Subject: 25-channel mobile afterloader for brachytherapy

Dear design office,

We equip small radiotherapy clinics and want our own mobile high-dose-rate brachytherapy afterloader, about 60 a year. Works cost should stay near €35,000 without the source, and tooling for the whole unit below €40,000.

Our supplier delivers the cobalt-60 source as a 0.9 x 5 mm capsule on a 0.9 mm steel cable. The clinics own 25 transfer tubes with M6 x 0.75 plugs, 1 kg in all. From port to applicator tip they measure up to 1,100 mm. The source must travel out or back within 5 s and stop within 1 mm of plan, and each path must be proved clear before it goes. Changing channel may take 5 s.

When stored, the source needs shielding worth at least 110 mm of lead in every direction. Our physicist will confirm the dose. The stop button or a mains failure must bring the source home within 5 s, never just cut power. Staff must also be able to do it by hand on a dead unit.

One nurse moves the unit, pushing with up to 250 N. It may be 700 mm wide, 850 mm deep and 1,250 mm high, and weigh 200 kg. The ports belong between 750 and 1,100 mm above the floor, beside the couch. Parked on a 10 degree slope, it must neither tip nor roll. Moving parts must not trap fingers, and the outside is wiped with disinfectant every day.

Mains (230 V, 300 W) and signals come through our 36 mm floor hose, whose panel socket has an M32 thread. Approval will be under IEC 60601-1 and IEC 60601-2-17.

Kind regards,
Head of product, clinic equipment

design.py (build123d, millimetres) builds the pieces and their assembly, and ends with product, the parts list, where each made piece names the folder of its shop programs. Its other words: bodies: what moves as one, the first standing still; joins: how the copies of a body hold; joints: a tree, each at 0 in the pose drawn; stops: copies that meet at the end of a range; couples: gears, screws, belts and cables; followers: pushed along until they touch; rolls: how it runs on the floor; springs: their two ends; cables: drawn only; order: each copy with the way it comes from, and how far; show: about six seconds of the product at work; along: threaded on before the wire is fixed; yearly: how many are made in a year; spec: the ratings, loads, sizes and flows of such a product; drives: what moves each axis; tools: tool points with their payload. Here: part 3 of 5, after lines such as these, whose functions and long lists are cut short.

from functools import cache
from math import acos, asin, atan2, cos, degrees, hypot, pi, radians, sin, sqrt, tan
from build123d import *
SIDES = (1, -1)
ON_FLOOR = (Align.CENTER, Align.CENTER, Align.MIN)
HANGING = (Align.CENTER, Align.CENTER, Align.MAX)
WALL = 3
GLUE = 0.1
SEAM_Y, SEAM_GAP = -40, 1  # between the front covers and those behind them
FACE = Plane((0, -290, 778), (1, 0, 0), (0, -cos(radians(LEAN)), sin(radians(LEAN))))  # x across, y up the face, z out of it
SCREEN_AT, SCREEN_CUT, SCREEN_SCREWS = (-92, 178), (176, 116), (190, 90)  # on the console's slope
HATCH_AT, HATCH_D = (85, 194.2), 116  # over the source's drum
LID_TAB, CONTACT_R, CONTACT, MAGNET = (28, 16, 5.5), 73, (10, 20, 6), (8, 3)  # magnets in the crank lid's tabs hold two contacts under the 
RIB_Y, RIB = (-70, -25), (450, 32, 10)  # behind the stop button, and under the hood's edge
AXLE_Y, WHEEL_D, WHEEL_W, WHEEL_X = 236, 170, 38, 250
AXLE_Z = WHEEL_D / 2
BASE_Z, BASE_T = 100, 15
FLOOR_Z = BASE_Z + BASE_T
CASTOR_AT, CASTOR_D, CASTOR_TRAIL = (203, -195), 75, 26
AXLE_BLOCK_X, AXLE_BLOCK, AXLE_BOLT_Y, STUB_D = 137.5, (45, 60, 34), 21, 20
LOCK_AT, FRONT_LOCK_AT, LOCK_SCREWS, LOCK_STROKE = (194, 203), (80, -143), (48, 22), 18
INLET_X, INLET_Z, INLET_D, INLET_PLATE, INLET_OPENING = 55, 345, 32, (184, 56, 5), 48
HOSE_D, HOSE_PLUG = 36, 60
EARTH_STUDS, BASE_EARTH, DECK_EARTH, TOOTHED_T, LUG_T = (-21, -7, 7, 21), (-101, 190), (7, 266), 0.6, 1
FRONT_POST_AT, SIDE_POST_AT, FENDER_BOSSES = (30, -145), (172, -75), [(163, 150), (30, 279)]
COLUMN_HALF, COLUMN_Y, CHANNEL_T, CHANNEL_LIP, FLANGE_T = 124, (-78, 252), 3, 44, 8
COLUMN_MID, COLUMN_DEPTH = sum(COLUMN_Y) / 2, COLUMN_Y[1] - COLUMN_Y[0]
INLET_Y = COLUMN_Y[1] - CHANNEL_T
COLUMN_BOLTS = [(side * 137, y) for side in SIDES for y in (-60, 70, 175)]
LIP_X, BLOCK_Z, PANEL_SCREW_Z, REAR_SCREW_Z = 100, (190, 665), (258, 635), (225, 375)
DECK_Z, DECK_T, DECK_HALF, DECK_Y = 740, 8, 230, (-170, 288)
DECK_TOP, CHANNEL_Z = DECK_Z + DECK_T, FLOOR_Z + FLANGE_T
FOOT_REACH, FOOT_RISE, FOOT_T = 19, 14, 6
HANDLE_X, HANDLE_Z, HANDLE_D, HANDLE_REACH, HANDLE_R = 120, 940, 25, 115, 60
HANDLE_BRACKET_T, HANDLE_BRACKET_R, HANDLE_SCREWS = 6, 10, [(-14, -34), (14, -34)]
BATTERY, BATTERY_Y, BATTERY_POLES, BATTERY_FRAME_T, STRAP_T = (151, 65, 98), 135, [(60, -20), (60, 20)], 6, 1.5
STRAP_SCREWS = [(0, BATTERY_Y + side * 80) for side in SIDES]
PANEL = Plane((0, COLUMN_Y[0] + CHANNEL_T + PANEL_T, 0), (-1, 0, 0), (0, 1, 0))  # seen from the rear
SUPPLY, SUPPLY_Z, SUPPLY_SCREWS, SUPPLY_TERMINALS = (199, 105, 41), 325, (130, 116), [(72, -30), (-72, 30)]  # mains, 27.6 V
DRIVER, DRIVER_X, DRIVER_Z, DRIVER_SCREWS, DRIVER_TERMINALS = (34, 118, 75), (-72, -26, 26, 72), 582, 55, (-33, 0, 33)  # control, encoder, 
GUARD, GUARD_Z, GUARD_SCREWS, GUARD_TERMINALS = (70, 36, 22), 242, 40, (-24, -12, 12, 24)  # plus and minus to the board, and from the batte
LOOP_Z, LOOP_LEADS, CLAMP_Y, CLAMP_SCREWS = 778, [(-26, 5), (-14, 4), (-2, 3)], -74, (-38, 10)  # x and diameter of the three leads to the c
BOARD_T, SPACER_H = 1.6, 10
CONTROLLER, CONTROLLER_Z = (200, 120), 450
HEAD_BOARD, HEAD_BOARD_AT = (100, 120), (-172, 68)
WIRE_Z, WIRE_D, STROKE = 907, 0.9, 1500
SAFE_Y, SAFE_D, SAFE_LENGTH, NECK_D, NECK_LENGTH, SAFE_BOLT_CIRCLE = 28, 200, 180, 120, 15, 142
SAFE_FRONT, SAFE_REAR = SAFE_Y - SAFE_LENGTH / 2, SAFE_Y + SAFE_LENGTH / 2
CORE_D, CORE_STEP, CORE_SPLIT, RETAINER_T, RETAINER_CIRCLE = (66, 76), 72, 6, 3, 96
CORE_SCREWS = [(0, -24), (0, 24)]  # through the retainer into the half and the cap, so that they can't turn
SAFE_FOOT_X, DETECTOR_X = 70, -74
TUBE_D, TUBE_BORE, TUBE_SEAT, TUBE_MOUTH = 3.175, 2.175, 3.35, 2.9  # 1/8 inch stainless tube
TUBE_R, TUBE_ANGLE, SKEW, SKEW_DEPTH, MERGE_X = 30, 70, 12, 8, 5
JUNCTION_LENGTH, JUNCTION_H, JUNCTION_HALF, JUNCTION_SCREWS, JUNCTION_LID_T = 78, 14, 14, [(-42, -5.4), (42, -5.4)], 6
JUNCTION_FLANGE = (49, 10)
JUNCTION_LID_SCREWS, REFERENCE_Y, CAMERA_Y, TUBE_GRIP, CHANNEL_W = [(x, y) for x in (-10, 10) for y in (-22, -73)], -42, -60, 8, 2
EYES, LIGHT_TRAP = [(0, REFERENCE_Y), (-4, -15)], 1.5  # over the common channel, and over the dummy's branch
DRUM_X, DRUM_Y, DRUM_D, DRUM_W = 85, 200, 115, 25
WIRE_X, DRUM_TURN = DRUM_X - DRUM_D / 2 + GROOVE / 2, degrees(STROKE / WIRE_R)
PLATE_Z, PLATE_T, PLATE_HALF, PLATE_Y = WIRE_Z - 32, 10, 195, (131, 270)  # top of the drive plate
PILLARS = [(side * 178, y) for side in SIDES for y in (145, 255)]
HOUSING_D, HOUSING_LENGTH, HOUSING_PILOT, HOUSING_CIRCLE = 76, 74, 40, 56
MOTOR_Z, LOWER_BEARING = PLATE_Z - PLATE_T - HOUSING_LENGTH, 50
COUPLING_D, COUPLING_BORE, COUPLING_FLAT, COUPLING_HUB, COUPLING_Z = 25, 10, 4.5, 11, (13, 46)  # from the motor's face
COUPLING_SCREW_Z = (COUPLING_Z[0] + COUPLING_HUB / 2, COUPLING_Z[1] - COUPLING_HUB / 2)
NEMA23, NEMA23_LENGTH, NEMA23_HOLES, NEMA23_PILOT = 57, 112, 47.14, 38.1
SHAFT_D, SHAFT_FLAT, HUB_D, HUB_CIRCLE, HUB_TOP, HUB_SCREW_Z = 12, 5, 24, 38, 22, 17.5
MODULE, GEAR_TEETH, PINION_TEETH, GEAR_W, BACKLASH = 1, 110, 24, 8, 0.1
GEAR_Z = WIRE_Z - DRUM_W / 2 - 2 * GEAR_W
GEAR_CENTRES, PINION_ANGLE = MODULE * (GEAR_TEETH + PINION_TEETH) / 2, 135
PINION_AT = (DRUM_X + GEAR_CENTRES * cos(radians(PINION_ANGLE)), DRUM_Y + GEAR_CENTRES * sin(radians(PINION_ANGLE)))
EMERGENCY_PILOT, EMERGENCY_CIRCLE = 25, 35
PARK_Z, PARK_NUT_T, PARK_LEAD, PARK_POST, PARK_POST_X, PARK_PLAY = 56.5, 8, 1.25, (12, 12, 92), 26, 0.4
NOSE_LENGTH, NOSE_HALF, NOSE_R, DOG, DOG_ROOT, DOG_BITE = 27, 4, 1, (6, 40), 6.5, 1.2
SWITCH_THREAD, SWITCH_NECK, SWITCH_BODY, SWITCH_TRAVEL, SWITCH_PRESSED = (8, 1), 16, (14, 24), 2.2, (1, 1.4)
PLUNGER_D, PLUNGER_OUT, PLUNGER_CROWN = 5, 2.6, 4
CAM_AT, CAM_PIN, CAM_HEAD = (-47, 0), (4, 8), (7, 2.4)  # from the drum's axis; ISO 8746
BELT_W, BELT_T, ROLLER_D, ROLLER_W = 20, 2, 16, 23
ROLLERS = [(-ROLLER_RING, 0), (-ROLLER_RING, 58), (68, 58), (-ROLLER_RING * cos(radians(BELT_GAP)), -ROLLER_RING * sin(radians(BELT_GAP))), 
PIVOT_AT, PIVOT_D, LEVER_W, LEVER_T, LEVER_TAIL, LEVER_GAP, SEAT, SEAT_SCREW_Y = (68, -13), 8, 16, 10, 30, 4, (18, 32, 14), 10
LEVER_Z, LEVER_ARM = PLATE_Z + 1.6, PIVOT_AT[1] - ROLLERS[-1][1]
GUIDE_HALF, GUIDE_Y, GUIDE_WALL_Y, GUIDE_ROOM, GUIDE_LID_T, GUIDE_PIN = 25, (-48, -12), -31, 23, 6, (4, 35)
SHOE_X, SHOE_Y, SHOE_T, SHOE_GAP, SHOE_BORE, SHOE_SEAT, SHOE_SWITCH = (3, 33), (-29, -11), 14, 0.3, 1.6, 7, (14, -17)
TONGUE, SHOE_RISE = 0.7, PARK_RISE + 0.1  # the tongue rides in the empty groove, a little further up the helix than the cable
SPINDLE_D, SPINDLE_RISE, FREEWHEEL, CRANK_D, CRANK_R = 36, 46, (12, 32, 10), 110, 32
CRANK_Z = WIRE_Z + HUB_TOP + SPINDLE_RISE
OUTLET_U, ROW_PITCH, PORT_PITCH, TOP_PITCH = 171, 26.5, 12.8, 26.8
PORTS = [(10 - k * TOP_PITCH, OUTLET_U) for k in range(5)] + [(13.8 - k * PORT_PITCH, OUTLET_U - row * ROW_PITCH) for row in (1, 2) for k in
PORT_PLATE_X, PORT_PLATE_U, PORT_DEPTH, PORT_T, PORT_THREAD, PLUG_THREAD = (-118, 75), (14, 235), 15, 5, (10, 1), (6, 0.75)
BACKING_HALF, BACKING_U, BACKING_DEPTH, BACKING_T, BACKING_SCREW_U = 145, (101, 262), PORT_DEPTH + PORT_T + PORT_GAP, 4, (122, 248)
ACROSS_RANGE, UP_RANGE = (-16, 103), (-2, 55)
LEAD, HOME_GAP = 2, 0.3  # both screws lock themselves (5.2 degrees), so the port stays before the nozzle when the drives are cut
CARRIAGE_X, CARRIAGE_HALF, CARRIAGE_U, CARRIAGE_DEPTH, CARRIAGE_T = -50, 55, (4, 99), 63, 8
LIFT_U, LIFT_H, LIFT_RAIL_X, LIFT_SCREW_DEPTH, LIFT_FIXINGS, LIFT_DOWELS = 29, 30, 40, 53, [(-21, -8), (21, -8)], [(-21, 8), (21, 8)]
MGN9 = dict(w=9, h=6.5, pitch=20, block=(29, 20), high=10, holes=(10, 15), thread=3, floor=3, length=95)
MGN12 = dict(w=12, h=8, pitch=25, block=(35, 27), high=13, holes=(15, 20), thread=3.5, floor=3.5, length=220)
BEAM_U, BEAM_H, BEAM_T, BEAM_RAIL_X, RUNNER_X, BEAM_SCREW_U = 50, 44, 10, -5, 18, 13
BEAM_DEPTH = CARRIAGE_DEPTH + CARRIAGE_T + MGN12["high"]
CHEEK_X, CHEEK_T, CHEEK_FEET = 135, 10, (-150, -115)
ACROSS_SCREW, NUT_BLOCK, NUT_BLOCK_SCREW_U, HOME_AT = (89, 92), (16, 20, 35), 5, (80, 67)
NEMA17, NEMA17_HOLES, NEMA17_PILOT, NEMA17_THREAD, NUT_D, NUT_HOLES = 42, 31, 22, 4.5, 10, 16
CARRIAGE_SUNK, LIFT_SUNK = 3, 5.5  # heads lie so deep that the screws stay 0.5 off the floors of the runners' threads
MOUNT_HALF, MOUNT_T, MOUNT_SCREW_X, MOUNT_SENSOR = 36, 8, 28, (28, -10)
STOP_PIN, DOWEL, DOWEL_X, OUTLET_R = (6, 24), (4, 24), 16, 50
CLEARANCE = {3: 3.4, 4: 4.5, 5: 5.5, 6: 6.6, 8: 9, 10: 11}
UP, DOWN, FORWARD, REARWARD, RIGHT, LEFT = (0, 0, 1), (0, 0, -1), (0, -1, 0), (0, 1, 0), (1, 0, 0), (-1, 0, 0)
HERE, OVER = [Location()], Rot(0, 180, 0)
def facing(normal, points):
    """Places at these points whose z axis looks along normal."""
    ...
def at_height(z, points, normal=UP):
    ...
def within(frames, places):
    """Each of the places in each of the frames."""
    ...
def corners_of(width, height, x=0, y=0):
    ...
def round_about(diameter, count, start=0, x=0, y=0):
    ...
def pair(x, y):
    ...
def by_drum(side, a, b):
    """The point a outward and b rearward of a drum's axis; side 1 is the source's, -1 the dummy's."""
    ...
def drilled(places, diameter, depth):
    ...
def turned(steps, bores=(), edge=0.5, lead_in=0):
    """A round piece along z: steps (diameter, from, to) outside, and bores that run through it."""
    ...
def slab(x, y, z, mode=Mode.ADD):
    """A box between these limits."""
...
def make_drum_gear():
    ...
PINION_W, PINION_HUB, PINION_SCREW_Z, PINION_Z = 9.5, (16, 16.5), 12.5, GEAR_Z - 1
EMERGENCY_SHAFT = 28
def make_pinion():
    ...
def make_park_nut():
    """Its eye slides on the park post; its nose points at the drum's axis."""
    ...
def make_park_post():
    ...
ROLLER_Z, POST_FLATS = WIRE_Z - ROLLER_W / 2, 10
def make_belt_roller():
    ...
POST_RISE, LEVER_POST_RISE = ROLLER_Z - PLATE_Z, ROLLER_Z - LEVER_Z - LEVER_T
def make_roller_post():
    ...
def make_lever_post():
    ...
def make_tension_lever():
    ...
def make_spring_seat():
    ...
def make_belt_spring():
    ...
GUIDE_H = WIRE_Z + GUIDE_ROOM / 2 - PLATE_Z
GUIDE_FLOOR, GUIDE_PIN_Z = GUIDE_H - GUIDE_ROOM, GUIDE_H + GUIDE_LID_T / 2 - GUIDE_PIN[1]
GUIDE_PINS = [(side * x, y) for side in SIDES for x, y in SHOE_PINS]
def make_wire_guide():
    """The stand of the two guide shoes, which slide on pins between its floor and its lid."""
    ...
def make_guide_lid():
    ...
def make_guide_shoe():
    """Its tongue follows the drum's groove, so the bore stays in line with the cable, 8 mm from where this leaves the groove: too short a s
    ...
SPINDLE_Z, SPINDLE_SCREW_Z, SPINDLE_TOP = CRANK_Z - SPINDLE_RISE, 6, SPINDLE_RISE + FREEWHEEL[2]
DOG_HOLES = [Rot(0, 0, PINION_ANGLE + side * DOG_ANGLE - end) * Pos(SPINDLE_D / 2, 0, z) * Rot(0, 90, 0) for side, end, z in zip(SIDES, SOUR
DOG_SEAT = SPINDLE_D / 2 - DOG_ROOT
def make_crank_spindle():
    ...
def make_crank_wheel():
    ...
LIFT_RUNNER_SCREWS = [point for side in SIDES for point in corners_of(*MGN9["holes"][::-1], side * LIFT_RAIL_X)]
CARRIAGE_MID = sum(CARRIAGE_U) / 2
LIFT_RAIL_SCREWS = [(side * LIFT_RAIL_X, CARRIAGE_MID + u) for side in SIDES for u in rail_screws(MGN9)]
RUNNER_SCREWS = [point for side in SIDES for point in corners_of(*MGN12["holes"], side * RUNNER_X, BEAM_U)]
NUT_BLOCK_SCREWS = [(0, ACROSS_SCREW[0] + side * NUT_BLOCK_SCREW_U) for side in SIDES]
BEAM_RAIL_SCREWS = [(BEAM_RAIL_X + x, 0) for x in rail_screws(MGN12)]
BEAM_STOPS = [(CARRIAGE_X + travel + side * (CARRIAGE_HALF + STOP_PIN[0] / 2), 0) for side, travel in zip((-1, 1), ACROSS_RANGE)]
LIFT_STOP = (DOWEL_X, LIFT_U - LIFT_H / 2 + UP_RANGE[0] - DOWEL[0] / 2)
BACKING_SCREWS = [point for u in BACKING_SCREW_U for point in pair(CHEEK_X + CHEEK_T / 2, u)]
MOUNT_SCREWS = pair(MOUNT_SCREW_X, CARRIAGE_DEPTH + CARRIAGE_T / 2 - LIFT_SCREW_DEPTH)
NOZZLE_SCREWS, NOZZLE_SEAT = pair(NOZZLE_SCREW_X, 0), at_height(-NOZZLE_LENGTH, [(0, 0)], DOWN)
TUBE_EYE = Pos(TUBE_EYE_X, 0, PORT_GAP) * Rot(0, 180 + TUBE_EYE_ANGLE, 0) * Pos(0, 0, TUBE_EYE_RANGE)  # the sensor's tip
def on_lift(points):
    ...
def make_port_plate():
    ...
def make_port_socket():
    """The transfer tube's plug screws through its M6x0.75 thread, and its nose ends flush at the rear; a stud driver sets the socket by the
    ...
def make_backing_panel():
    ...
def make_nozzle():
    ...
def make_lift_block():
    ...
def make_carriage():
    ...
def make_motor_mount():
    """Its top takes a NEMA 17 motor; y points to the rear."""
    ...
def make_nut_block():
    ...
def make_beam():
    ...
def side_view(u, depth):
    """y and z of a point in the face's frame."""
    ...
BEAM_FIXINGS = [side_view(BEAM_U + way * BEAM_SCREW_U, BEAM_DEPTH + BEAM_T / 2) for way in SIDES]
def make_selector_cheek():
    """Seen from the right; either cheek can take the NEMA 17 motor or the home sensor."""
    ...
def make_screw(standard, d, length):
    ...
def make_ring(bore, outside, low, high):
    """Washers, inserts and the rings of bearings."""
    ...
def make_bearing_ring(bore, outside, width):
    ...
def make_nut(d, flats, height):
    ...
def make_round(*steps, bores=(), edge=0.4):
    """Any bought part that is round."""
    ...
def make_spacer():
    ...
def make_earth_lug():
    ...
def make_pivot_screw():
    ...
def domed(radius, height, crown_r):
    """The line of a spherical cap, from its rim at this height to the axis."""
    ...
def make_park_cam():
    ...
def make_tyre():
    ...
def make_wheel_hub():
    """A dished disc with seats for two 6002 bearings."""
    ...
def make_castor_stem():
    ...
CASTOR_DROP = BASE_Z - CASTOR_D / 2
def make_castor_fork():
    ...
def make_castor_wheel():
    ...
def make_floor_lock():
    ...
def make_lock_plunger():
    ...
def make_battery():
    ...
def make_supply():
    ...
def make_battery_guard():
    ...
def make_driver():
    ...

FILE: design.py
@cache
def make_screen():
    with BuildPart() as screen:
        with BuildSketch():
            RectangleRounded(SCREEN_CUT[0] + 26, SCREEN_CUT[1] + 20, 8)
        extrude(amount=6)
        chamfer(screen.edges().group_by(Axis.Z)[-1], 1.5)
        with BuildSketch():
            RectangleRounded(SCREEN_CUT[0] - 2, SCREEN_CUT[1] - 2, 7)
        extrude(amount=-32)
        slab((-78, 78), (-45, 45), (5.5, 6), Mode.SUBTRACT)
        drilled(at_height(0, corners_of(*SCREEN_SCREWS), DOWN), 3, 5.5)
    return screen.part


STOP_TRAVEL = 3


@cache
def make_stop_body():
    with BuildPart() as body:
        add(turned([(22, -14, 0), (48, 0, 1), (29, 1, 6)], edge=0.4))
        slab((-7.5, 7.5), (-7.5, 7.5), (-38, -14))
        drilled(at_height(6, [(0, 0)]), 12.2, 2)
        drilled(at_height(4, [(0, 0)]), 16.2, 2 + STOP_TRAVEL)
    return body.part


@cache
def make_stop_knob():
    with BuildPart() as knob:
        with BuildSketch(Plane.XZ):
            add(outline([(0, 2, 0), (8, 2, 0), (8, 4, 0), (6, 4, 0), (6, 9.2, 0), (14, 9.2, 1), (16.5, 19, 3), (0, 21, 0)]))
        revolve(axis=Axis.Z)
    return knob.part


@cache
def make_lid_contact():
    with BuildPart() as contact:
        Box(*CONTACT, align=HANGING)
    return contact.part


PLUNGER_NECK, PLUNGER_COLLAR = 3, (6.4, 1.5)


@cache
def make_park_switch():
    with BuildPart() as switch:
        add(turned([(SWITCH_BODY[0], -SWITCH_NECK - SWITCH_BODY[1], -SWITCH_NECK), (SWITCH_THREAD[0], -SWITCH_NECK, 0)], edge=0.4))
        drilled(HERE, PLUNGER_D + 0.1, PLUNGER_NECK)
        drilled([Pos(0, 0, -PLUNGER_NECK)], PLUNGER_COLLAR[0] + 0.1, PLUNGER_COLLAR[1] + SWITCH_TRAVEL)
    return switch.part


@cache
def make_switch_plunger():
    r, collar, foot = PLUNGER_D / 2, PLUNGER_COLLAR[0] / 2, -PLUNGER_NECK - PLUNGER_COLLAR[1]
    shoulder = PLUNGER_OUT - PLUNGER_CROWN + sqrt(PLUNGER_CROWN ** 2 - r ** 2)
    with BuildPart() as plunger:
        with BuildSketch(Plane.XZ):
            with BuildLine():
                top = domed(r, shoulder, PLUNGER_CROWN)
                Polyline((0, top), (0, foot), (collar, foot), (collar, -PLUNGER_NECK), (r, -PLUNGER_NECK), (r, shoulder))
            make_face()
        revolve(axis=Axis.Z)
    return plunger.part


@cache
def make_key_switch():
    with BuildPart() as switch:
        add(turned([(20, -34, -14), (22, -14, 0), (31, 0, 8)], edge=1))
        drilled(at_height(8, [(0, 0)]), 20, 1)
        slab((-1, 1), (-5, 5), (2, 8), Mode.SUBTRACT)
    return switch.part


@cache
def make_probe_socket():
    with BuildPart() as socket:
        add(turned([(18, -24, -12), (22, -12, 0), (30, 0, 3)], edge=0.8))
        drilled(at_height(3, [(0, 0)]), 24, 2)
        drilled(at_height(3, [(0, 0)]), 16, 12)
    return socket.part


@cache
def make_safe_body():
    half, neck = SAFE_LENGTH / 2, SAFE_LENGTH / 2 - NECK_LENGTH
    flank = [(NECK_D / 2 - 1, half), (NECK_D / 2, half - 1), (NECK_D / 2, neck), (82, neck), (SAFE_D / 2, neck - 20)]
    small, large = (d / 2 + 0.1 for d in CORE_D)
    with BuildPart() as safe:
        with BuildSketch():
            Polygon(*((r, -y) for r, y in flank), *flank[::-1], (large, half), (large, CORE_STEP - half), (small, CORE_STEP - half), (small, -half), align=None)
        revolve(axis=Axis.Y)
        for places, size, depth in SAFE_THREADS:
            drilled(places, size, depth)
    return safe.part


SAFE_THREADS = [([place for side in SIDES for place in facing((0, side, 0), [(x, side * (SAFE_LENGTH / 2 - NECK_LENGTH), z) for x, z in SAFE_BOLTS])], 8, 15),
                (facing(REARWARD, [(x, SAFE_LENGTH / 2, z) for x, z in RETAINER_SCREWS]), 5, 12), (facing(FORWARD, [(x, -SAFE_LENGTH / 2, z) for x, z in JUNCTION_SCREWS]), 4, 12)]

CORE_THREADS = facing(REARWARD, [(x, SAFE_LENGTH / 2, z) for x, z in CORE_SCREWS])


def core_blank():
    half, small, large = SAFE_LENGTH / 2, CORE_D[0] / 2, CORE_D[1] / 2
    with BuildPart(mode=Mode.PRIVATE) as core:
        with BuildSketch():
            Polygon((0, -half), (small, -half), (small, CORE_STEP - half), (large, CORE_STEP - half), (large, half), (0, half), align=None)
        revolve(axis=Axis.Y)
    return core.part


def core_ways(width, z):
    """The plan of both tubes' ways through the core."""
    with BuildSketch(Plane.XY.offset(z), mode=Mode.PRIVATE) as ways:
        for path in (GUIDE_PATH, DUMMY_PATH):
            with BuildLine(mode=Mode.PRIVATE) as way:
                FilletPolyline((path[0][0], SAFE_LENGTH, 0), *path[1:], radius=TUBE_R)
            trace(way.edges(), line_width=width)
    return ways.sketch


@cache
def make_core_half():
    """The tubes lie in deep slots, so that the core's joint doesn't pass through the source."""
    with BuildPart() as core:
        add(core_blank())
        split(bisect_by=Plane.XY.offset(CORE_SPLIT), keep=Keep.BOTTOM)
        extrude(core_ways(TUBE_SEAT, -TUBE_SEAT / 2), 2 * CORE_SPLIT, dir=UP, mode=Mode.SUBTRACT)
        drilled(CORE_THREADS[:1], 5, 12)
    return core.part


@cache
def make_core_cap():
    """Its ribs fill the slots above the tubes."""
    with BuildPart() as cap:
        slab((-SAFE_D, SAFE_D), (-SAFE_LENGTH, SAFE_LENGTH), (CORE_SPLIT, SAFE_D))
        extrude(core_ways(TUBE_SEAT - 0.1, TUBE_SEAT / 2), CORE_SPLIT, dir=UP)
        add(core_blank(), mode=Mode.INTERSECT)
        drilled(CORE_THREADS[1:], 5, 12)
    return cap.part


COUPLING_SCREW_HOLES = facing(RIGHT, [(COUPLING_D / 2, 0, z) for z in COUPLING_SCREW_Z])


@cache
def make_shaft_coupling():
    low, high = COUPLING_Z
    ends = [low, low + COUPLING_HUB, high - COUPLING_HUB, high]
    with BuildPart() as coupling:
        add(turned(*([(d, a, b) for d, a, b in zip(sizes, ends, ends[1:])] for sizes in ((COUPLING_D, 22, COUPLING_D), (COUPLING_BORE, 16, COUPLING_BORE)))))
        drilled(COUPLING_SCREW_HOLES, 5, COUPLING_D / 2)
    return coupling.part


ENCODER_H, ENCODER_SCREWS = 16, pair(9.5, 0)
DRUM_SOCKET, ENCODER_SOCKET = (0, -35, -98), (0, -26, -NEMA23_LENGTH - ENCODER_H / 2)


@cache
def make_drum_stator():
    with BuildPart() as stator:
        with BuildSketch():
            RectangleRounded(NEMA23, NEMA23, 4)
        extrude(amount=-NEMA23_LENGTH)
        with BuildSketch(Plane.XY.offset(-5)), GridLocations(NEMA23, NEMA23, 2, 2):
            RectangleRounded(19.5, 19.5, 4)
        extrude(amount=-NEMA23_LENGTH, mode=Mode.SUBTRACT)
        Cylinder(NEMA23_PILOT / 2, 1.6, align=ON_FLOOR)
        drilled(at_height(0, corners_of(NEMA23_HOLES, NEMA23_HOLES)), 5, 5)
        drilled(at_height(2, [(0, 0)]), 10.1, NEMA23_LENGTH + 2)
        drilled(at_height(-12, [(0, 0)]), 36.4, NEMA23_LENGTH - 24)
        drilled(at_height(-NEMA23_LENGTH, ENCODER_SCREWS, DOWN), 3, 7)
        slab((-9, 9), (DRUM_SOCKET[1], -NEMA23 / 2), (DRUM_SOCKET[2] - 6, DRUM_SOCKET[2] + 6))
    return stator.part


@cache
def make_drum_rotor():
    with BuildPart() as rotor:
        add(turned([(8, -NEMA23_LENGTH - 12, -NEMA23_LENGTH), (9.98, -NEMA23_LENGTH, 12.1 - NEMA23_LENGTH), (36, 12.1 - NEMA23_LENGTH, -12.1), (9.98, -12.1, 24)]))
        slab((COUPLING_FLAT, 6), (-5, 5), (6, 24), Mode.SUBTRACT)
    return rotor.part


@cache
def make_encoder_case():
    with BuildPart() as case:
        slab((-18, 18), (ENCODER_SOCKET[1], 16), (-ENCODER_H, 0))
        drilled(at_height(0, [(0, 0)]), 13, 14)
        drilled(at_height(0, ENCODER_SCREWS), 3.2, ENCODER_H)
    return case.part


EMERGENCY_LENGTH = 95


@cache
def make_emergency_stator():
    with BuildPart() as stator:
        add(turned([(42, -EMERGENCY_LENGTH, 0), (EMERGENCY_PILOT, 0, 3)], edge=1))
        drilled(at_height(3, [(0, 0)]), 8.1, 13)
        drilled(at_height(-10, [(0, 0)]), 30.4, 60)
        drilled(at_height(0, round_about(EMERGENCY_CIRCLE, 4)), 4, 9)
    return stator.part


@cache
def make_emergency_rotor():
    with BuildPart() as rotor:
        add(turned([(30, -69.9, -10.1), (7.98, -10.1, EMERGENCY_SHAFT)]))
        slab((3.5, 5), (-4, 4), (14, EMERGENCY_SHAFT), Mode.SUBTRACT)
    return rotor.part


NEMA17_LENGTH, LEAD_D = 38, 8
SELECTOR_SOCKETS = [(0, 27, -28), (0, NEMA17 / 2, -NEMA17_LENGTH - 6)]  # winding, encoder


@cache
def make_selector_stator():
    with BuildPart() as stator:
        Box(NEMA17, NEMA17, NEMA17_LENGTH, align=HANGING)
        chamfer(stator.edges().filter_by(Axis.Z), 3)
        slab((-16, 16), (-16, NEMA17 / 2), (-NEMA17_LENGTH - 12, -NEMA17_LENGTH))  # encoder
        slab((-8, 8), (NEMA17 / 2, SELECTOR_SOCKETS[0][1]), (SELECTOR_SOCKETS[0][2] - 4, SELECTOR_SOCKETS[0][2] + 4))
        Cylinder(NEMA17_PILOT / 2, 2, align=ON_FLOOR)
        drilled(at_height(2, [(0, 0)]), LEAD_D + 0.1, 10)
        drilled(at_height(-8, [(0, 0)]), 22.4, 22)
        drilled(at_height(0, corners_of(NEMA17_HOLES, NEMA17_HOLES)), 3, NEMA17_THREAD)
    return stator.part


ACROSS_LENGTH, UP_LENGTH = 225, 99


@cache
def make_lead_screw(length):
    with BuildPart() as screw:
        add(turned([(22, -29.9, -8.1), (LEAD_D, -8.1, length)]))
    return screw.part


@cache
def make_lead_nut():
    with BuildPart() as nut:
        add(turned([(NUT_D, -11.5, 0), (22, 0, 3.5)], [(LEAD_D, -11.5, 3.5)], 0.3))
        Box(24, 12.5, 30, mode=Mode.INTERSECT)
        drilled(at_height(3.5, pair(NUT_HOLES / 2, 0)), CLEARANCE[3], 3.5)
    return nut.part


def rail_section(rail, play):
    """The head of a rail is wider than its waist, so that the block can't lift off."""
    w, h = rail["w"] / 2 + play, rail["h"] + play
    with BuildSketch(Plane.YZ, mode=Mode.PRIVATE) as section:
        Polygon(*((x, y) for x, y, _ in both_sides([(w, 0, 0), (w, h - 3.5, 0), (w - 0.8, h - 2.7, 0), (w, h - 1.9, 0), (w, h, 0)])), align=None)
    return section.sketch


def ball_rail(rail):
    with BuildPart() as bar:
        extrude(rail_section(rail, 0), rail["length"] / 2, both=True)
        count = int(rail["length"] / rail["pitch"]) // 2
        holes = at_height(rail["h"], [(k * rail["pitch"], 0) for k in range(-count, count + 1)])
        drilled(holes, 3.5, rail["h"])
        drilled(holes, 6, rail["h"] - rail["floor"])
    return bar.part


def runner(rail):
    length, width = rail["block"]
    with BuildPart() as block:
        slab((-length / 2, length / 2), (-width / 2, width / 2), (2, rail["high"]))
        extrude(rail_section(rail, 0.03), length, both=True, mode=Mode.SUBTRACT)
        drilled(at_height(rail["high"], corners_of(*rail["holes"])), 3, rail["thread"])
    return block.part


@cache
def make_rail(size):
    return ball_rail({9: MGN9, 12: MGN12}[size])


@cache
def make_runner(size):
    return runner({9: MGN9, 12: MGN12}[size])

def belt_face(grow):
    """What one face of the belt encloses: it runs round the rollers and doubles back round the drum."""
    wheels = [(Vector(ROLLERS[k]), ROLLER_D / 2 + grow) for k in (0, 3, 4, 2, 1)]
    wheels.insert(1, (Vector(0, 0), grow - DRUM_D / 2 - BELT_T))
    normals = []
    for (a, ra), (b, rb) in zip(wheels, wheels[1:] + wheels[:1]):
        normals.append((b - a).normalized().rotate(Axis.Z, -degrees(acos((ra - rb) / (b - a).length))))
    with BuildSketch(mode=Mode.PRIVATE) as face:
        with BuildLine():
            for k, (centre, r) in enumerate(wheels):
                after, r_after = wheels[(k + 1) % len(wheels)]
                TangentArc(centre + normals[k - 1] * r, centre + normals[k] * r, tangent=normals[k - 1].rotate(Axis.Z, 90))
                Line(centre + normals[k] * r, after + normals[k] * r_after)
        make_face()
    return face.sketch


@cache
def make_belt():
    with BuildPart() as belt:
        extrude(belt_face(BELT_T), BELT_W / 2, both=True)
        extrude(belt_face(0), BELT_W, both=True, mode=Mode.SUBTRACT)
    return belt.part


# ---------------------------------------------------------------- where the copies stand
def raised(places, *heights):
    return within(places, [Pos(0, 0, z) for z in heights])


def in_face(depth, points, normal=UP):
    return within([FACE.location], at_height(-depth, points, normal))


WHEELS = [Plane((side * WHEEL_X, AXLE_Y, AXLE_Z), REARWARD, (side, 0, 0)).location for side in SIDES]
CASTORS = [Pos(x, y, BASE_Z) for x, y in pair(*CASTOR_AT)]
LOCKS = [Pos(x, y, BASE_Z) for x, y in pair(*LOCK_AT)] + [Pos(x, y, BASE_Z) * Rot(0, 0, 180) for x, y in pair(*FRONT_LOCK_AT)]
INLETS = facing(REARWARD, [(side * INLET_X, INLET_Y, INLET_Z) for side in SIDES])
# Four studs on the inlet bracket: the hose's earth core, and the bonds to base plate, deck and power supply
EARTHS = [*(Plane((x, INLET_Y - INLET_PLATE[2], INLET_Z), way, FORWARD).location for x, way in zip(EARTH_STUDS, (LEFT, LEFT, RIGHT, LEFT))),
          Pos(*BASE_EARTH, FLOOR_Z), Pos(*DECK_EARTH, DECK_TOP) * Rot(0, 0, 180)]
SAFE, JUNCTION = Pos(0, SAFE_Y, WIRE_Z), Pos(0, SAFE_FRONT, WIRE_Z)
LID = JUNCTION * JUNCTION_AXIS * Pos(0, 0, JUNCTION_TOP)
DRUMS = [Pos(x, y, WIRE_Z) for x, y in pair(DRUM_X, DRUM_Y)]
MOTORS = raised(DRUMS, MOTOR_Z - WIRE_Z)
MIRRORED = [DRUMS[0], DRUMS[1] * OVER]  # the dummy's drum and belt are the source's, turned over
ROLLER_PLACES = [Pos(*by_drum(side, *at), ROLLER_Z) for side in SIDES for at in ROLLERS]
PIVOTS = [Pos(x, y, PLATE_Z) for x, y in PIVOT_POINTS]
LEVERS = [pivot * Pos(0, 0, LEVER_Z + LEVER_T / 2 - PLATE_Z) * turn for pivot, turn in zip(PIVOTS, (Location(), OVER))]
EMERGENCY = Pos(*PINION_AT, PLATE_Z - PLATE_T)
PINION_TURN = PINION_ANGLE - 360 / PINION_TEETH * (0.5 - PINION_ANGLE * GEAR_TEETH / 360 % 1)  # a tooth in the gear's gap
PINION = Pos(*PINION_AT, PINION_Z) * Rot(0, 0, PINION_TURN)
PARK_NUT, PARK_FOOT = (Pos(*at, z) * Rot(0, 0, PARK_ANGLE) for at, z in ((PINION_AT, PINION_Z + PARK_Z), (PARK_POST_AT, PLATE_Z)))
CRANK, SPINDLE, GEAR = (Pos(DRUM_X, DRUM_Y, z) for z in (CRANK_Z, SPINDLE_Z, GEAR_Z))
GUIDE = Pos(0, DRUM_Y, PLATE_Z)
SHOES = [Pos(0, DRUM_Y, WIRE_Z) * turn * Pos(0, 0, SHOE_RISE) for turn in (Location(), OVER)]
SWITCH_TIPS = [Pos(*SWITCH_AT, GEAR_Z - CAM_HEAD[1]), SHOES[0] * Pos(*SHOE_SWITCH, SHOE_T / 2) * OVER]  # the drum's angle, and its last turn
SWITCHES = [tip * Pos(0, 0, pressed - PLUNGER_OUT) for tip, pressed in zip(SWITCH_TIPS, SWITCH_PRESSED)]
LIFT = FACE.location * Pos(CARRIAGE_X, LIFT_U, -PORT_DEPTH - PORT_T)
CARRIAGE = FACE.location * Pos(CARRIAGE_X, 0, -CARRIAGE_DEPTH)
BEAM = FACE.location * Pos(0, BEAM_U, -BEAM_DEPTH)
MOUNT = FACE.location * Pos(CARRIAGE_X, CARRIAGE_U[1], -LIFT_SCREW_DEPTH) * Rot(-90, 0, 0)
ACROSS_AXIS = FACE.location * Pos(0, ACROSS_SCREW[0], -ACROSS_SCREW[1])
SELECTOR_MOTORS = [ACROSS_AXIS * Pos(CHEEK_X + CHEEK_T, 0, 0) * Rot(0, -90, 0) * Rot(0, 0, 90), MOUNT * Pos(0, 0, MOUNT_T) * OVER]
LEAD_NUTS = [ACROSS_AXIS * Pos(CARRIAGE_X + NUT_BLOCK[0] / 2, 0, 0) * Rot(0, 90, 0), MOUNT * Pos(0, 0, LIFT_U - LIFT_H / 2 - CARRIAGE_U[1]) * OVER]
NOZZLE = FACE.location * Pos(0, OUTLET_U, -BACKING_DEPTH)
SENSOR_LENGTH = 30
HOME_TIP = CARRIAGE_X - CARRIAGE_HALF + ACROSS_RANGE[0] - HOME_GAP
SENSORS = [*facing(LEFT, [(HOME_TIP, *side_view(*HOME_AT))]), MOUNT * Pos(*MOUNT_SENSOR, HOME_GAP)]  # across home, up home
CABLE_SENSORS = [*within([LID], at_height(0, EYES)), NOZZLE * TUBE_EYE]  # reference, dummy withdrawn, transfer tube in its port
SENSOR_GRIPS = [CHEEK_X + CHEEK_T + HOME_TIP, MOUNT_T - HOME_GAP, JUNCTION_LID_T, JUNCTION_LID_T]
CONTROLLER_PLACE = PANEL.location * Pos(0, CONTROLLER_Z, SPACER_H)
HEAD_BOARD_PLACE = Pos(*HEAD_BOARD_AT, DECK_TOP + SPACER_H)
SCREEN = CONSOLE.location * Pos(*SCREEN_AT, 0)
HATCH = CONSOLE.location * Pos(*HATCH_AT, 0) * Rot(0, 0, 45)  # so turned, the lid's tabs clear the screen and the hood's edge
LID_CONTACTS = [HATCH * Pos(x, y, -WALL - GLUE) for x, y in pair(CONTACT_R, 0)]
SPACERS = within([PANEL.location], at_height(0, CONTROLLER_FIXINGS)) + at_height(DECK_TOP, HEAD_BOARD_FIXINGS)
BLOCK_INSERTS = facing(REARWARD, [(side * LIP_X, COLUMN_Y[0], z) for z in BLOCK_Z for side in SIDES])
COVER_INSERTS = at_height(FLOOR_Z, COVER_FIXINGS, DOWN)
TIPS = [SAFE * Pos(x, 0, 0) * Rot(0, 0, -angle) * Rot(90, 0, 0) for x, angle in (((WIRE_X + LEG_X) / 2, TUBE_ANGLE), (-WIRE_X, 0))]

PLACES = {
    **dict.fromkeys(["Head front", "Hood", "Head rear", "Column front", "Column rear", "Base cover", "Right wheel housing", "Left wheel housing", "Lower column block", "Upper column block", "Crank well"], HERE),
    "Top rib": [head_top(way).location * Pos(0, y - SEAM_Y, -WALL - GLUE) * Rot(90, 0, 0) for way, y in zip((-1, 1), RIB_Y)],
    "Small plug": PLUG_PLACES[:1], "Large plug": PLUG_PLACES[1:], "Crank lid": [HATCH], "Lid contact": LID_CONTACTS, "Lid magnet": within([HATCH], at_height(GLUE, pair(CONTACT_R, 0))), "Cover foot": FEET,
    "Front cover post": [Pos(x, y, FLOOR_Z) for x, y in pair(*FRONT_POST_AT)], "Side cover post": [Pos(x, y, FLOOR_Z) for x, y in pair(*SIDE_POST_AT)],
    "Foot insert": within(HOOD_FEET, [FOOT_INSERT]), "Cover insert": COVER_INSERTS + BLOCK_INSERTS,
    "Base plate": [Pos(0, 0, BASE_Z)], "Axle block": [Pos(x, y, AXLE_Z) for x, y in pair(AXLE_BLOCK_X, AXLE_Y)], "Stub axle": raised(WHEELS, STUB_SHOULDER - WHEEL_X),
    "Tyre": WHEELS, "Wheel hub": WHEELS, **dict.fromkeys(["Wheel bearing inner", "Wheel bearing outer"], raised(WHEELS, -HUB_W / 2, HUB_W / 2 - 9)),
    "Castor stem": CASTORS, "Castor fork": CASTORS, "Castor wheel": within(CASTORS, [Pos(0, CASTOR_TRAIL, -CASTOR_DROP) * Rot(0, 90, 0)]),
    "Floor lock": LOCKS, "Lock plunger": LOCKS, "Inlet bracket": [Pos(0, INLET_Y, INLET_Z) * Rot(-90, 0, 0)],
    "Mains switch": INLETS[:1], "Hose socket": INLETS[1:], "Hose plug": INLETS[1:], "Inlet nut": raised(INLETS, -INLET_PLATE[2] - 6),
    "Toothed washer": EARTHS, "Earth lug": raised(EARTHS, TOOTHED_T),
    "Column flange": [Pos(0, 0, FLOOR_Z), Pos(0, 0, DECK_Z - FLANGE_T)], "Column channel": [Pos(0, COLUMN_MID, CHANNEL_Z) * Rot(0, 0, turn) for turn in (0, 180)],
    "Clinch nut": within(raised(REAR_SCREWS, -WALL - CHANNEL_T), [OVER]), "Deck": [Pos(0, 0, DECK_Z)],
    "Handle bracket": [Pos(x, y, DECK_TOP) for x, y in pair(HANDLE_X, DECK_Y[1])], "Push handle": [Pos(0, DECK_Y[1], HANDLE_Z)],
    "Battery": [Pos(0, BATTERY_Y + side * BATTERY[1] / 2, FLOOR_Z) for side in SIDES], "Battery frame": [Pos(0, BATTERY_Y, FLOOR_Z)],
    "Battery strap": [Pos(0, BATTERY_Y, FLOOR_Z + BATTERY_FRAME_T)],
    "Electronics panel": [PANEL.location], "Power supply": [PANEL.location * Pos(0, SUPPLY_Z, 0)], "Stepper driver": [PANEL.location * Pos(x, DRIVER_Z, 0) for x in DRIVER_X],
    "Battery guard": [PANEL.location * Pos(0, GUARD_Z, 0)], "Loom clamp": [Pos(0, CLAMP_Y, DECK_TOP)],
    "Controller board": [CONTROLLER_PLACE], "Head board": [HEAD_BOARD_PLACE], "Board spacer": SPACERS, "Touch screen": [SCREEN],
    "Stop button": PANEL_HOLES[:1], "Stop knob": PANEL_HOLES[:1], "Key switch": PANEL_HOLES[1:2], "Probe socket": PANEL_HOLES[2:], "Panel nut": raised(PANEL_HOLES, -WALL - 4),
    **dict.fromkeys(["Safe body", "Core half", "Core cap", "Guide tube", "Dummy tube"], [SAFE]), "Source capsule": TIPS[:1], "Dummy capsule": TIPS[1:],
    "Safe bracket": [Pos(0, y, WIRE_Z) * Rot(90, 0, 0) for y in (SAFE_FRONT + NECK_LENGTH, SAFE_REAR)], "Core retainer": [Pos(0, SAFE_REAR, WIRE_Z) * Rot(-90, 0, 0)],
    "Y junction": [JUNCTION], "Junction lid": [LID], "Outlet tube": [JUNCTION], "Camera": [LID * Pos(0, CAMERA_Y, JUNCTION_LID_T)],
    "Radiation detector": facing(FORWARD, [(DETECTOR_X, SAFE_FRONT, WIRE_Z)]),
    "Sensor": SENSORS, "Cable sensor": CABLE_SENSORS, "Sensor nut": [sensor * Pos(0, 0, grip) for sensor, grip in zip(SENSORS + CABLE_SENSORS, SENSOR_GRIPS)],
    "Pillar": [Pos(x, y, DECK_TOP) for x, y in PILLARS], "Drive plate": [Pos(0, 0, PLATE_Z)],
    **dict.fromkeys(["Bearing housing", "Drum shaft", "Shaft coupling", "Drum stator", "Drum rotor"], MOTORS), **dict.fromkeys(["Encoder case", "Encoder wheel"], raised(MOTORS, -NEMA23_LENGTH)),
    **dict.fromkeys(["Drum bearing inner", "Drum bearing outer"], raised(MOTORS, LOWER_BEARING, HOUSING_LENGTH)),
    "Drum adapter": DRUMS, "Cable drum": MIRRORED, "Belt": MIRRORED, "Drum gear": [GEAR], "Pinion": [PINION],
    "Emergency stator": [EMERGENCY], "Emergency rotor": [EMERGENCY * Rot(0, 0, PINION_TURN)],
    "Park nut": [PARK_NUT], "Park post": [PARK_FOOT], "Stop dog": raised(within([SPINDLE], DOG_HOLES), -DOG_SEAT), "Park cam": [GEAR * Pos(*CAM_AT, 0) * OVER],
    "Park switch": SWITCHES, "Switch plunger": raised(SWITCH_TIPS, -PLUNGER_OUT), "Switch nut": [Pos(*SWITCH_AT, PLATE_Z - PLATE_T) * OVER, GUIDE * Pos(*SHOE_SWITCH, GUIDE_H + GUIDE_LID_T)],
    "Belt roller": ROLLER_PLACES, **dict.fromkeys(["Roller bearing inner", "Roller bearing outer"], raised(ROLLER_PLACES, 0, ROLLER_W - 5)),
    "Roller post": [Pos(x, y, PLATE_Z) for x, y in POST_POINTS], "Lever post": raised(ROLLER_PLACES[4::5], -LEVER_POST_RISE),
    "Tension lever": LEVERS, "Pivot screw": PIVOTS, "Pivot washer": PIVOTS,
    "Spring seat": [Pos(*by_drum(side, *SEAT_AT), PLATE_Z) * Rot(0, 0, 90 - 90 * side) for side in SIDES],
    "Belt spring": within(LEVERS, [Pos(LEVER_W / 2 - SPRING_POCKET[0], LEVER_TAIL, 0) * Rot(0, 90, 0)]),
    "Wire guide": [GUIDE], "Guide lid": raised([GUIDE], GUIDE_H), "Guide pin": within([GUIDE], at_height(GUIDE_PIN_Z, GUIDE_PINS)), "Guide shoe": SHOES,
    "Crank spindle": [SPINDLE], **dict.fromkeys(["Freewheel inner", "Freewheel outer", "Crank wheel"], [CRANK]), "Crank knob": [CRANK * Pos(CRANK_R, 0, FREEWHEEL[2])],
    "Selector cheek": [Plane.YZ.offset(x).location for x in (CHEEK_X, -CHEEK_X - CHEEK_T)], "Beam": [BEAM], "Carriage": [CARRIAGE], "Lift block": [LIFT], "Motor mount": [MOUNT],
    "Nut block": [CARRIAGE * Pos(0, ACROSS_SCREW[0], -CARRIAGE_T)], "Port plate": [FACE.offset(-PORT_DEPTH).location], "Port socket": in_face(PORT_DEPTH, PORTS),
    "Backing panel": [FACE.offset(-BACKING_DEPTH).location], "Nozzle": [NOZZLE],
    "Across rail": [BEAM * Pos(BEAM_RAIL_X, 0, 0)], "Across runner": [BEAM * Pos(CARRIAGE_X + side * RUNNER_X, 0, 0) for side in SIDES],
    "Up rail": [CARRIAGE * Pos(side * LIFT_RAIL_X, CARRIAGE_MID, 0) * Rot(0, 0, 90) for side in SIDES],
    "Up runner": [CARRIAGE * Pos(side * LIFT_RAIL_X, LIFT_U, 0) * Rot(0, 0, 90) for side in SIDES],
    "Across stator": SELECTOR_MOTORS[:1], "Across screw": SELECTOR_MOTORS[:1], "Up stator": SELECTOR_MOTORS[1:], "Up screw": SELECTOR_MOTORS[1:], "Across nut": LEAD_NUTS[:1], "Up nut": LEAD_NUTS[1:],
    "Stop pin": within([BEAM], at_height(1 - BEAM_T, BEAM_STOPS)), "Dowel": within([CARRIAGE], at_height(-CARRIAGE_T, [LIFT_STOP])) + within([LIFT], at_height(PORT_T - DOWEL[1], LIFT_DOWELS)),
}


def radial(places, *spots):
    """Set screws that point in along -x, at (radius, height)."""
    return within(places, facing(RIGHT, [(r, 0, z) for r, z in spots]))


# name: standard, thread, length, places. All screws in the wheels, the drives and the selector take a medium threadlocker.
SCREWS = {
    "Axle bolt": ("ISO4762", 8, 45, at_height(BASE_Z - AXLE_BLOCK[2], AXLE_BOLTS, DOWN)),
    "Axle set screw": ("ISO4026", 8, 8, at_height(AXLE_Z - STUB_STEPS[0][0] / 2 - 8, pair(AXLE_BLOCK_X, AXLE_Y), DOWN)),
    "Wheel screw": ("ISO7380", 10, 16, raised(WHEELS, HUB_W / 2)),
    "Lock screw": ("ISO4762", 6, 16, at_height(BASE_Z - 5, LOCK_FIXINGS, DOWN)),
    "Earth screw": ("ISO4762", 5, 8, raised(EARTHS, TOOTHED_T + LUG_T)),
    "Column bolt": ("ISO4762", 8, 25, at_height(BASE_Z, COLUMN_BOLTS, DOWN)),
    "Deck bolt": ("ISO4762", 8, 16, at_height(DECK_TOP, COLUMN_BOLTS)),
    "Strap screw": ("ISO4762", 5, 16, at_height(FLOOR_Z + BATTERY_FRAME_T + STRAP_T, STRAP_SCREWS)),
    "Panel screw": ("ISO4762", 5, 10, facing(FORWARD, [(x, COLUMN_Y[0], z) for x, z in PANEL_FIXINGS])),
    "Supply screw": ("ISO4762", 4, 8, within([PANEL.location], at_height(3, SUPPLY_FIXINGS))),
    "Driver screw": ("ISO4762", 4, 8, within([PANEL.location], at_height(3, DRIVER_FIXINGS + GUARD_FIXINGS))),
    "Clamp screw": ("ISO4762", 4, 12, at_height(DECK_TOP + FOOT_T, CLAMP_FIXINGS)),
    "Board screw": ("ISO4762", 3, 6, raised(SPACERS, SPACER_H + BOARD_T)),
    "Safe bolt": ("ISO4762", 8, 25, raised(within([SAFE], SAFE_THREADS[0][0]), NECK_LENGTH)),
    "Retainer screw": ("ISO4762", 5, 12, raised(within([SAFE], SAFE_THREADS[1][0] + CORE_THREADS), RETAINER_T)),
    "Junction screw": ("ISO4762", 4, 20, raised(within([SAFE], SAFE_THREADS[2][0]), JUNCTION_FLANGE[1])),
    "Lid screw": ("ISO4762", 3, 12, within([LID], at_height(JUNCTION_LID_T, JUNCTION_LID_SCREWS))),
    "Cradle bolt": ("ISO4762", 8, 25, at_height(DECK_Z, SAFE_FEET, DOWN)),
    "Deck screw": ("ISO4762", 6, 20, at_height(DECK_Z, PILLARS + CHEEK_FIXINGS, DOWN)),
    "Bracket bolt": ("ISO4762", 6, 12, at_height(DECK_TOP + HANDLE_BRACKET_T, HANDLE_FIXINGS)),
    "Handle bolt": ("ISO4762", 10, 25, facing(FORWARD, [(x, DECK_Y[1] - HANDLE_BRACKET_T, z) for x, z in pair(HANDLE_X, HANDLE_Z)])),
    "Plate screw": ("ISO10642", 6, 20, at_height(PLATE_Z, PILLARS)),
    "Housing screw": ("ISO4762", 5, 12, at_height(PLATE_Z - 5.4, HOUSING_FIXINGS)),
    "Motor screw": ("ISO4762", 4, 12, within(MOTORS, at_height(-5, corners_of(NEMA23_HOLES, NEMA23_HOLES), DOWN))),
    "Encoder screw": ("ISO4762", 3, 20, within(MOTORS, at_height(-NEMA23_LENGTH - ENCODER_H, ENCODER_SCREWS, DOWN))),
    "Coupling screw": ("ISO4026", 5, 6, radial(MOTORS, *((COUPLING_FLAT + 6, z) for z in COUPLING_SCREW_Z))),
    "Adapter screw": ("ISO4026", 5, 6, radial(DRUMS, (SHAFT_FLAT + 6, HUB_SCREW_Z))),
    "Spindle screw": ("ISO4026", 5, 12, radial([SPINDLE], (SHAFT_FLAT + 12, SPINDLE_SCREW_Z))),
    "Crank screw": ("ISO7380", 8, 12, raised([SPINDLE], SPINDLE_TOP)),
    "Pinion screw": ("ISO4026", 3, 4, radial([PINION], (3.5 + 4, PINION_SCREW_Z))),
    "Anchor screw": ("ISO4026", 4, ANCHOR_SCREW_LENGTH, raised(within(MIRRORED, ANCHOR_TIPS), ANCHOR_SCREW_LENGTH)),
    "Drum screw": ("ISO4762", 4, 30, within(DRUMS, at_height(DRUM_W / 2, DRUM_SCREWS))),
    "Gear screw": ("ISO10642", 4, 14, within([GEAR], at_height(0, GEAR_SCREWS, DOWN))),
    "Emergency screw": ("ISO7380", 4, 16, at_height(PLATE_Z, EMERGENCY_SCREWS)),
    "Park post screw": ("ISO4762", 5, 20, at_height(PLATE_Z - PLATE_T, [PARK_POST_AT], DOWN)),
    "Roller screw": ("ISO7380", 3, 6, raised(ROLLER_PLACES, ROLLER_W)),
    "Seat screw": ("ISO4762", 4, 20, at_height(PLATE_Z + SEAT[2], SEAT_FIXINGS)),
    "Guide screw": ("ISO4762", 4, 60, at_height(PLATE_Z + GUIDE_H + GUIDE_LID_T, GUIDE_FIXINGS)),
    "Beam screw": ("ISO4762", 5, 20, [place for side in SIDES for place in facing((side, 0, 0), [(side * (CHEEK_X + CHEEK_T), y, z) for y, z in BEAM_FIXINGS])]),
    "Across rail screw": ("ISO4762", 3, 10, within([BEAM], at_height(MGN12["floor"], BEAM_RAIL_SCREWS))),
    "Up rail screw": ("ISO4762", 3, 10, within([CARRIAGE], at_height(MGN9["floor"], LIFT_RAIL_SCREWS))),
    "Carriage screw": ("ISO4762", 3, 8, within([CARRIAGE], at_height(-CARRIAGE_SUNK, RUNNER_SCREWS))),
    "Nut block screw": ("ISO4762", 3, 10, within([CARRIAGE], at_height(-CARRIAGE_SUNK, NUT_BLOCK_SCREWS))),
    "Lift screw": ("ISO4762", 3, 30, within([LIFT], at_height(-LIFT_SUNK, LIFT_RUNNER_SCREWS))),
    "Nut screw": ("ISO4762", 3, 10, within(LEAD_NUTS, at_height(3.5, pair(NUT_HOLES / 2, 0)))),
    "Mount screw": ("ISO4762", 4, 16, within([MOUNT], at_height(MOUNT_T, MOUNT_SCREWS))),
    "Across motor screw": ("ISO4762", 3, 14, within(SELECTOR_MOTORS[:1], at_height(CHEEK_T, corners_of(NEMA17_HOLES, NEMA17_HOLES)))),
    "Up motor screw": ("ISO4762", 3, 8, within(SELECTOR_MOTORS[1:], at_height(MOUNT_T - 3.4, corners_of(NEMA17_HOLES, NEMA17_HOLES)))),
    "Backing screw": ("ISO10642", 4, 12, in_face(BACKING_DEPTH, BACKING_SCREWS)),
    "Nozzle screw": ("ISO10642", 3, 8, within([NOZZLE], at_height(0, NOZZLE_SCREWS))),
    "Port plate screw": ("ISO10642", 5, 12, in_face(PORT_DEPTH, on_lift(LIFT_FIXINGS))),
    "Foot screw": ("ISO4762", 4, 12, at_height(DECK_TOP + FOOT_T, FOOT_FIXINGS)),
    "Hood screw": ("ISO7380", 4, 10, HOOD_SCREWS),
    "Screen screw": ("ISO4762", 3, 6, within([SCREEN], at_height(-WALL, corners_of(*SCREEN_SCREWS), DOWN))),
    "Block screw": ("ISO4762", 5, 12, raised(BLOCK_INSERTS, CHANNEL_T)),
    "Rear cover screw": ("ISO7380", 5, 10, REAR_SCREWS),
    "Base cover screw": ("ISO4762", 5, 25, raised(COVER_INSERTS, BASE_T)),
}
PLACES |= {name: screw[3] for name, screw in SCREWS.items()}


def placed(name, piece=None):
    """The copies of a piece, or of one of the screws."""
    return [place * (piece or make_screw(*SCREWS[name][:3])) for place in PLACES[name]]


if __name__ == "__main__":
    assembly = Compound(children=[
        *placed("Head front", make_head_front()),  # Head front
        *placed("Hood", make_hood()),  # Hood
        *placed("Head rear", make_head_rear()),  # Head rear
        *placed("Column front", make_column_front()),  # Column front
        *placed("Column rear", make_column_rear()),  # Column rear
        *placed("Base cover", make_base_cover()),  # Base cover
        *placed("Right wheel housing", make_right_wheel_housing()),  # Right wheel housing
        *placed("Left wheel housing", make_left_wheel_housing()),  # Left wheel housing
        *placed("Lower column block", make_lower_column_block()),  # Lower column block
        *placed("Upper column block", make_upper_column_block()),  # Upper column block
        *placed("Crank well", make_crank_well()),  # Crank well
        *placed("Top rib", make_top_rib()),  # Top rib
        *placed("Small plug", make_small_plug()),  # Small plug
        *placed("Large plug", make_large_plug()),  # Large plug
        *placed("Crank lid", make_crank_lid()),  # Crank lid
        *placed("Lid contact", make_lid_contact()),  # Lid contact
        *placed("Lid magnet", make_round((MAGNET[0], 0, MAGNET[1]))),  # Lid magnet
        *placed("Cover foot", make_cover_foot()),  # Cover foot
        *placed("Front cover post", make_front_cover_post()),  # Front cover post
        *placed("Side cover post", make_side_cover_post()),  # Side cover post
        *placed("Foot insert", make_ring(4, 5, -8, 0)),  # Foot insert
        *placed("Cover insert", make_ring(5, 6, -10, 0)),  # Cover insert
        *placed("Base plate", make_base_plate()),  # Base plate
        *placed("Axle block", make_axle_block()),  # Axle block
        *placed("Stub axle", make_stub_axle()),  # Stub axle
        *placed("Tyre", make_tyre()),  # Tyre
        *placed("Wheel hub", make_wheel_hub()),  # Wheel hub
        *placed("Wheel bearing inner", make_bearing_ring(15, 20.4, 9)),  # Wheel bearing inner
        *placed("Wheel bearing outer", make_bearing_ring(20.5, 32, 9)),  # Wheel bearing outer
        *placed("Castor stem", make_castor_stem()),  # Castor stem
        *placed("Castor fork", make_castor_fork()),  # Castor fork
        *placed("Castor wheel", make_castor_wheel()),  # Castor wheel
        *placed("Floor lock", make_floor_lock()),  # Floor lock
        *placed("Lock plunger", make_lock_plunger()),  # Lock plunger
        *placed("Inlet bracket", make_inlet_bracket()),  # Inlet bracket

        *placed("Mains switch", make_round((28, -34, -14), (INLET_D, -14, 0), (40, 0, 6), (22, 6, 14))),  # Mains switch
        *placed("Hose socket", make_round((28, -34, -14), (INLET_D, -14, 0), (42, 0, 3), (36, 3, 18))),  # Hose socket
        *placed("Hose plug", make_round((46, 3, 30), (42, 30, HOSE_PLUG), bores=((36, 3, 18), (10, 18, HOSE_PLUG)), edge=1)),  # Hose plug
        *placed("Inlet nut", make_nut(INLET_D, 38, 6)),  # Inlet nut
        *placed("Toothed washer", make_ring(5.3, 10, 0, TOOTHED_T)),  # Toothed washer
        *placed("Earth lug", make_earth_lug()),  # Earth lug
        *placed("Column flange", make_column_flange()),  # Column flange
        *placed("Column channel", make_column_channel()),  # Column channel
        *placed("Clinch nut", make_round((6.4, -0.9, 0), (8.7, 0, 2), bores=((5, -0.9, 2),), edge=0)),  # Clinch nut
        *placed("Deck", make_deck()),  # Deck
        *placed("Handle bracket", make_handle_bracket()),  # Handle bracket
        *placed("Push handle", make_push_handle()),  # Push handle
        *placed("Battery", make_battery()),  # Battery
        *placed("Battery frame", make_battery_frame()),  # Battery frame
        *placed("Battery strap", make_battery_strap()),  # Battery strap
        *placed("Electronics panel", make_electronics_panel()),  # Electronics panel
        *placed("Power supply", make_supply()),  # Power supply
        *placed("Stepper driver", make_driver()),  # Stepper driver
        *placed("Battery guard", make_battery_guard()),  # Battery guard
        *placed("Loom clamp", make_loom_clamp()),  # Loom clamp
        *placed("Controller board", make_controller_board()),  # Controller board
        *placed("Head board", make_head_board()),  # Head board
        *placed("Board spacer", make_spacer()),  # Board spacer
        *placed("Touch screen", make_screen()),  # Touch screen
        *placed("Stop button", make_stop_body()),  # Stop button
        *placed("Stop knob", make_stop_knob()),  # Stop knob
        *placed("Key switch", make_key_switch()),  # Key switch
        *placed("Probe socket", make_probe_socket()),  # Probe socket
        *placed("Panel nut", make_nut(22, 26, 4)),  # Panel nut
        *placed("Safe body", make_safe_body()),  # Safe body
        *placed("Core half", make_core_half()),  # Core half
        *placed("Core cap", make_core_cap()),  # Core cap
        *placed("Guide tube", make_guide_tube()),  # Guide tube
        *placed("Dummy tube", make_dummy_tube()),  # Dummy tube
        *placed("Source capsule", make_round((WIRE_D, -2.5, 2.5), edge=0.2)),  # Source capsule
        *placed("Dummy capsule", make_round((WIRE_D, -2.5, 2.5), edge=0.2)),  # Dummy capsule
        *placed("Safe bracket", make_safe_bracket()),  # Safe bracket
        *placed("Core retainer", make_core_retainer()),  # Core retainer
        *placed("Y junction", make_y_junction()),  # Y junction
        *placed("Junction lid", make_junction_lid()),  # Junction lid
        *placed("Outlet tube", make_outlet_tube()),  # Outlet tube
        *placed("Camera", make_round((12, -JUNCTION_LID_T, 0), (18, 0, 30))),  # Camera
        *placed("Radiation detector", make_round((10, -12, 0), (24, 0, 55))),  # Radiation detector
        *placed("Sensor", make_round((5, 0, SENSOR_LENGTH), edge=0.3)),  # Sensor
        *placed("Cable sensor", make_round((5, 0, SENSOR_LENGTH), edge=0.3)),  # Cable sensor
        *placed("Sensor nut", make_nut(5, 8, 2.5)),  # Sensor nut
        *placed("Pillar", make_pillar()),  # Pillar
        *placed("Drive plate", make_drive_plate()),  # Drive plate
        *placed("Bearing housing", make_bearing_housing()),  # Bearing housing
        *placed("Drum shaft", make_drum_shaft()),  # Drum shaft
        *placed("Shaft coupling", make_shaft_coupling()),  # Shaft coupling
        *placed("Drum stator", make_drum_stator()),  # Drum stator
        *placed("Drum rotor", make_drum_rotor()),  # Drum rotor
        *placed("Encoder case", make_encoder_case()),  # Encoder case
        *placed("Encoder wheel", make_ring(8, 12.6, -12, -1)),  # Encoder wheel
        *placed("Drum bearing inner", make_bearing_ring(12, 17.1, 8)),  # Drum bearing inner
        *placed("Drum bearing outer", make_bearing_ring(17.2, 28, 8)),  # Drum bearing outer
        *placed("Drum adapter", make_drum_adapter()),  # Drum adapter
        *placed("Cable drum", make_cable_drum()),  # Cable drum
        *placed("Belt", make_belt()),  # Belt
        *placed("Drum gear", make_drum_gear()),  # Drum gear
        *placed("Pinion", make_pinion()),  # Pinion
        *placed("Emergency stator", make_emergency_stator()),  # Emergency stator
        *placed("Emergency rotor", make_emergency_rotor()),  # Emergency rotor
        *placed("Park nut", make_park_nut()),  # Park nut
        *placed("Park post", make_park_post()),  # Park post
        *placed("Stop dog", make_round((DOG[0], 0, DOG[1]))),  # Stop dog
        *placed("Park cam", make_park_cam()),  # Park cam
        *placed("Park switch", make_park_switch()),  # Park switch
        *placed("Switch plunger", make_switch_plunger()),  # Switch plunger
        *placed("Switch nut", make_nut(SWITCH_THREAD[0], 13, 4)),  # Switch nut
        *placed("Belt roller", make_belt_roller()),  # Belt roller
        *placed("Roller bearing inner", make_bearing_ring(5, 6.9, 5)),  # Roller bearing inner
        *placed("Roller bearing outer", make_bearing_ring(7, 11, 5)),  # Roller bearing outer
        *placed("Roller post", make_roller_post()),  # Roller post
        *placed("Lever post", make_lever_post()),  # Lever post
        *placed("Tension lever", make_tension_lever()),  # Tension lever
        *placed("Pivot screw", make_pivot_screw()),  # Pivot screw
        *placed("Pivot washer", make_ring(8.4, 16, 0, 1.6)),  # Pivot washer
        *placed("Spring seat", make_spring_seat()),  # Spring seat
        *placed("Belt spring", make_belt_spring()),  # Belt spring
        *placed("Wire guide", make_wire_guide()),  # Wire guide
        *placed("Guide lid", make_guide_lid()),  # Guide lid
        *placed("Guide pin", make_round((GUIDE_PIN[0], 0, GUIDE_PIN[1]))),  # Guide pin
        *placed("Guide shoe", make_guide_shoe()),  # Guide shoe
        *placed("Crank spindle", make_crank_spindle()),  # Crank spindle
        *placed("Freewheel inner", make_bearing_ring(FREEWHEEL[0], 18, FREEWHEEL[2])),  # Freewheel inner
        *placed("Freewheel outer", make_bearing_ring(18.1, *FREEWHEEL[1:])),  # Freewheel outer
        *placed("Crank wheel", make_crank_wheel()),  # Crank wheel
        *placed("Crank knob", make_round((6, -7, 0), (16, 0, 30), edge=1)),  # Crank knob
        *placed("Selector cheek", make_selector_cheek()),  # Selector cheek
        *placed("Beam", make_beam()),  # Beam
        *placed("Carriage", make_carriage()),  # Carriage
        *placed("Lift block", make_lift_block()),  # Lift block
        *placed("Motor mount", make_motor_mount()),  # Motor mount
        *placed("Nut block", make_nut_block()),  # Nut block
        *placed("Port plate", make_port_plate()),  # Port plate
        *placed("Port socket", make_port_socket()),  # Port socket
        *placed("Backing panel", make_backing_panel()),  # Backing panel
        *placed("Nozzle", make_nozzle()),  # Nozzle
        *placed("Across rail", make_rail(12)),  # Across rail
        *placed("Across runner", make_runner(12)),  # Across runner
        *placed("Up rail", make_rail(9)),  # Up rail
        *placed("Up runner", make_runner(9)),  # Up runner
        *placed("Across stator", make_selector_stator()),  # Across stator
        *placed("Across screw", make_lead_screw(ACROSS_LENGTH)),  # Across screw
        *placed("Up stator", make_selector_stator()),  # Up stator
        *placed("Up screw", make_lead_screw(UP_LENGTH)),  # Up screw
        *placed("Across nut", make_lead_nut()),  # Across nut
        *placed("Up nut", make_lead_nut()),  # Up nut
        *placed("Stop pin", make_round((STOP_PIN[0], 0, STOP_PIN[1]))),  # Stop pin
        *placed("Dowel", make_round((DOWEL[0], 0, DOWEL[1]))),  # Dowel
        *placed("Axle bolt"),  # Axle bolt
        *placed("Axle set screw"),  # Axle set screw
        *placed("Wheel screw"),  # Wheel screw
        *placed("Lock screw"),  # Lock screw
        *placed("Earth screw"),  # Earth screw
        *placed("Column bolt"),  # Column bolt
        *placed("Deck bolt"),  # Deck bolt
        *placed("Strap screw"),  # Strap screw
        *placed("Panel screw"),  # Panel screw
        *placed("Supply screw"),  # Supply screw
        *placed("Driver screw"),  # Driver screw
        *placed("Clamp screw"),  # Clamp screw
        *placed("Board screw"),  # Board screw
        *placed("Safe bolt"),  # Safe bolt
        *placed("Retainer screw"),  # Retainer screw
        *placed("Junction screw"),  # Junction screw
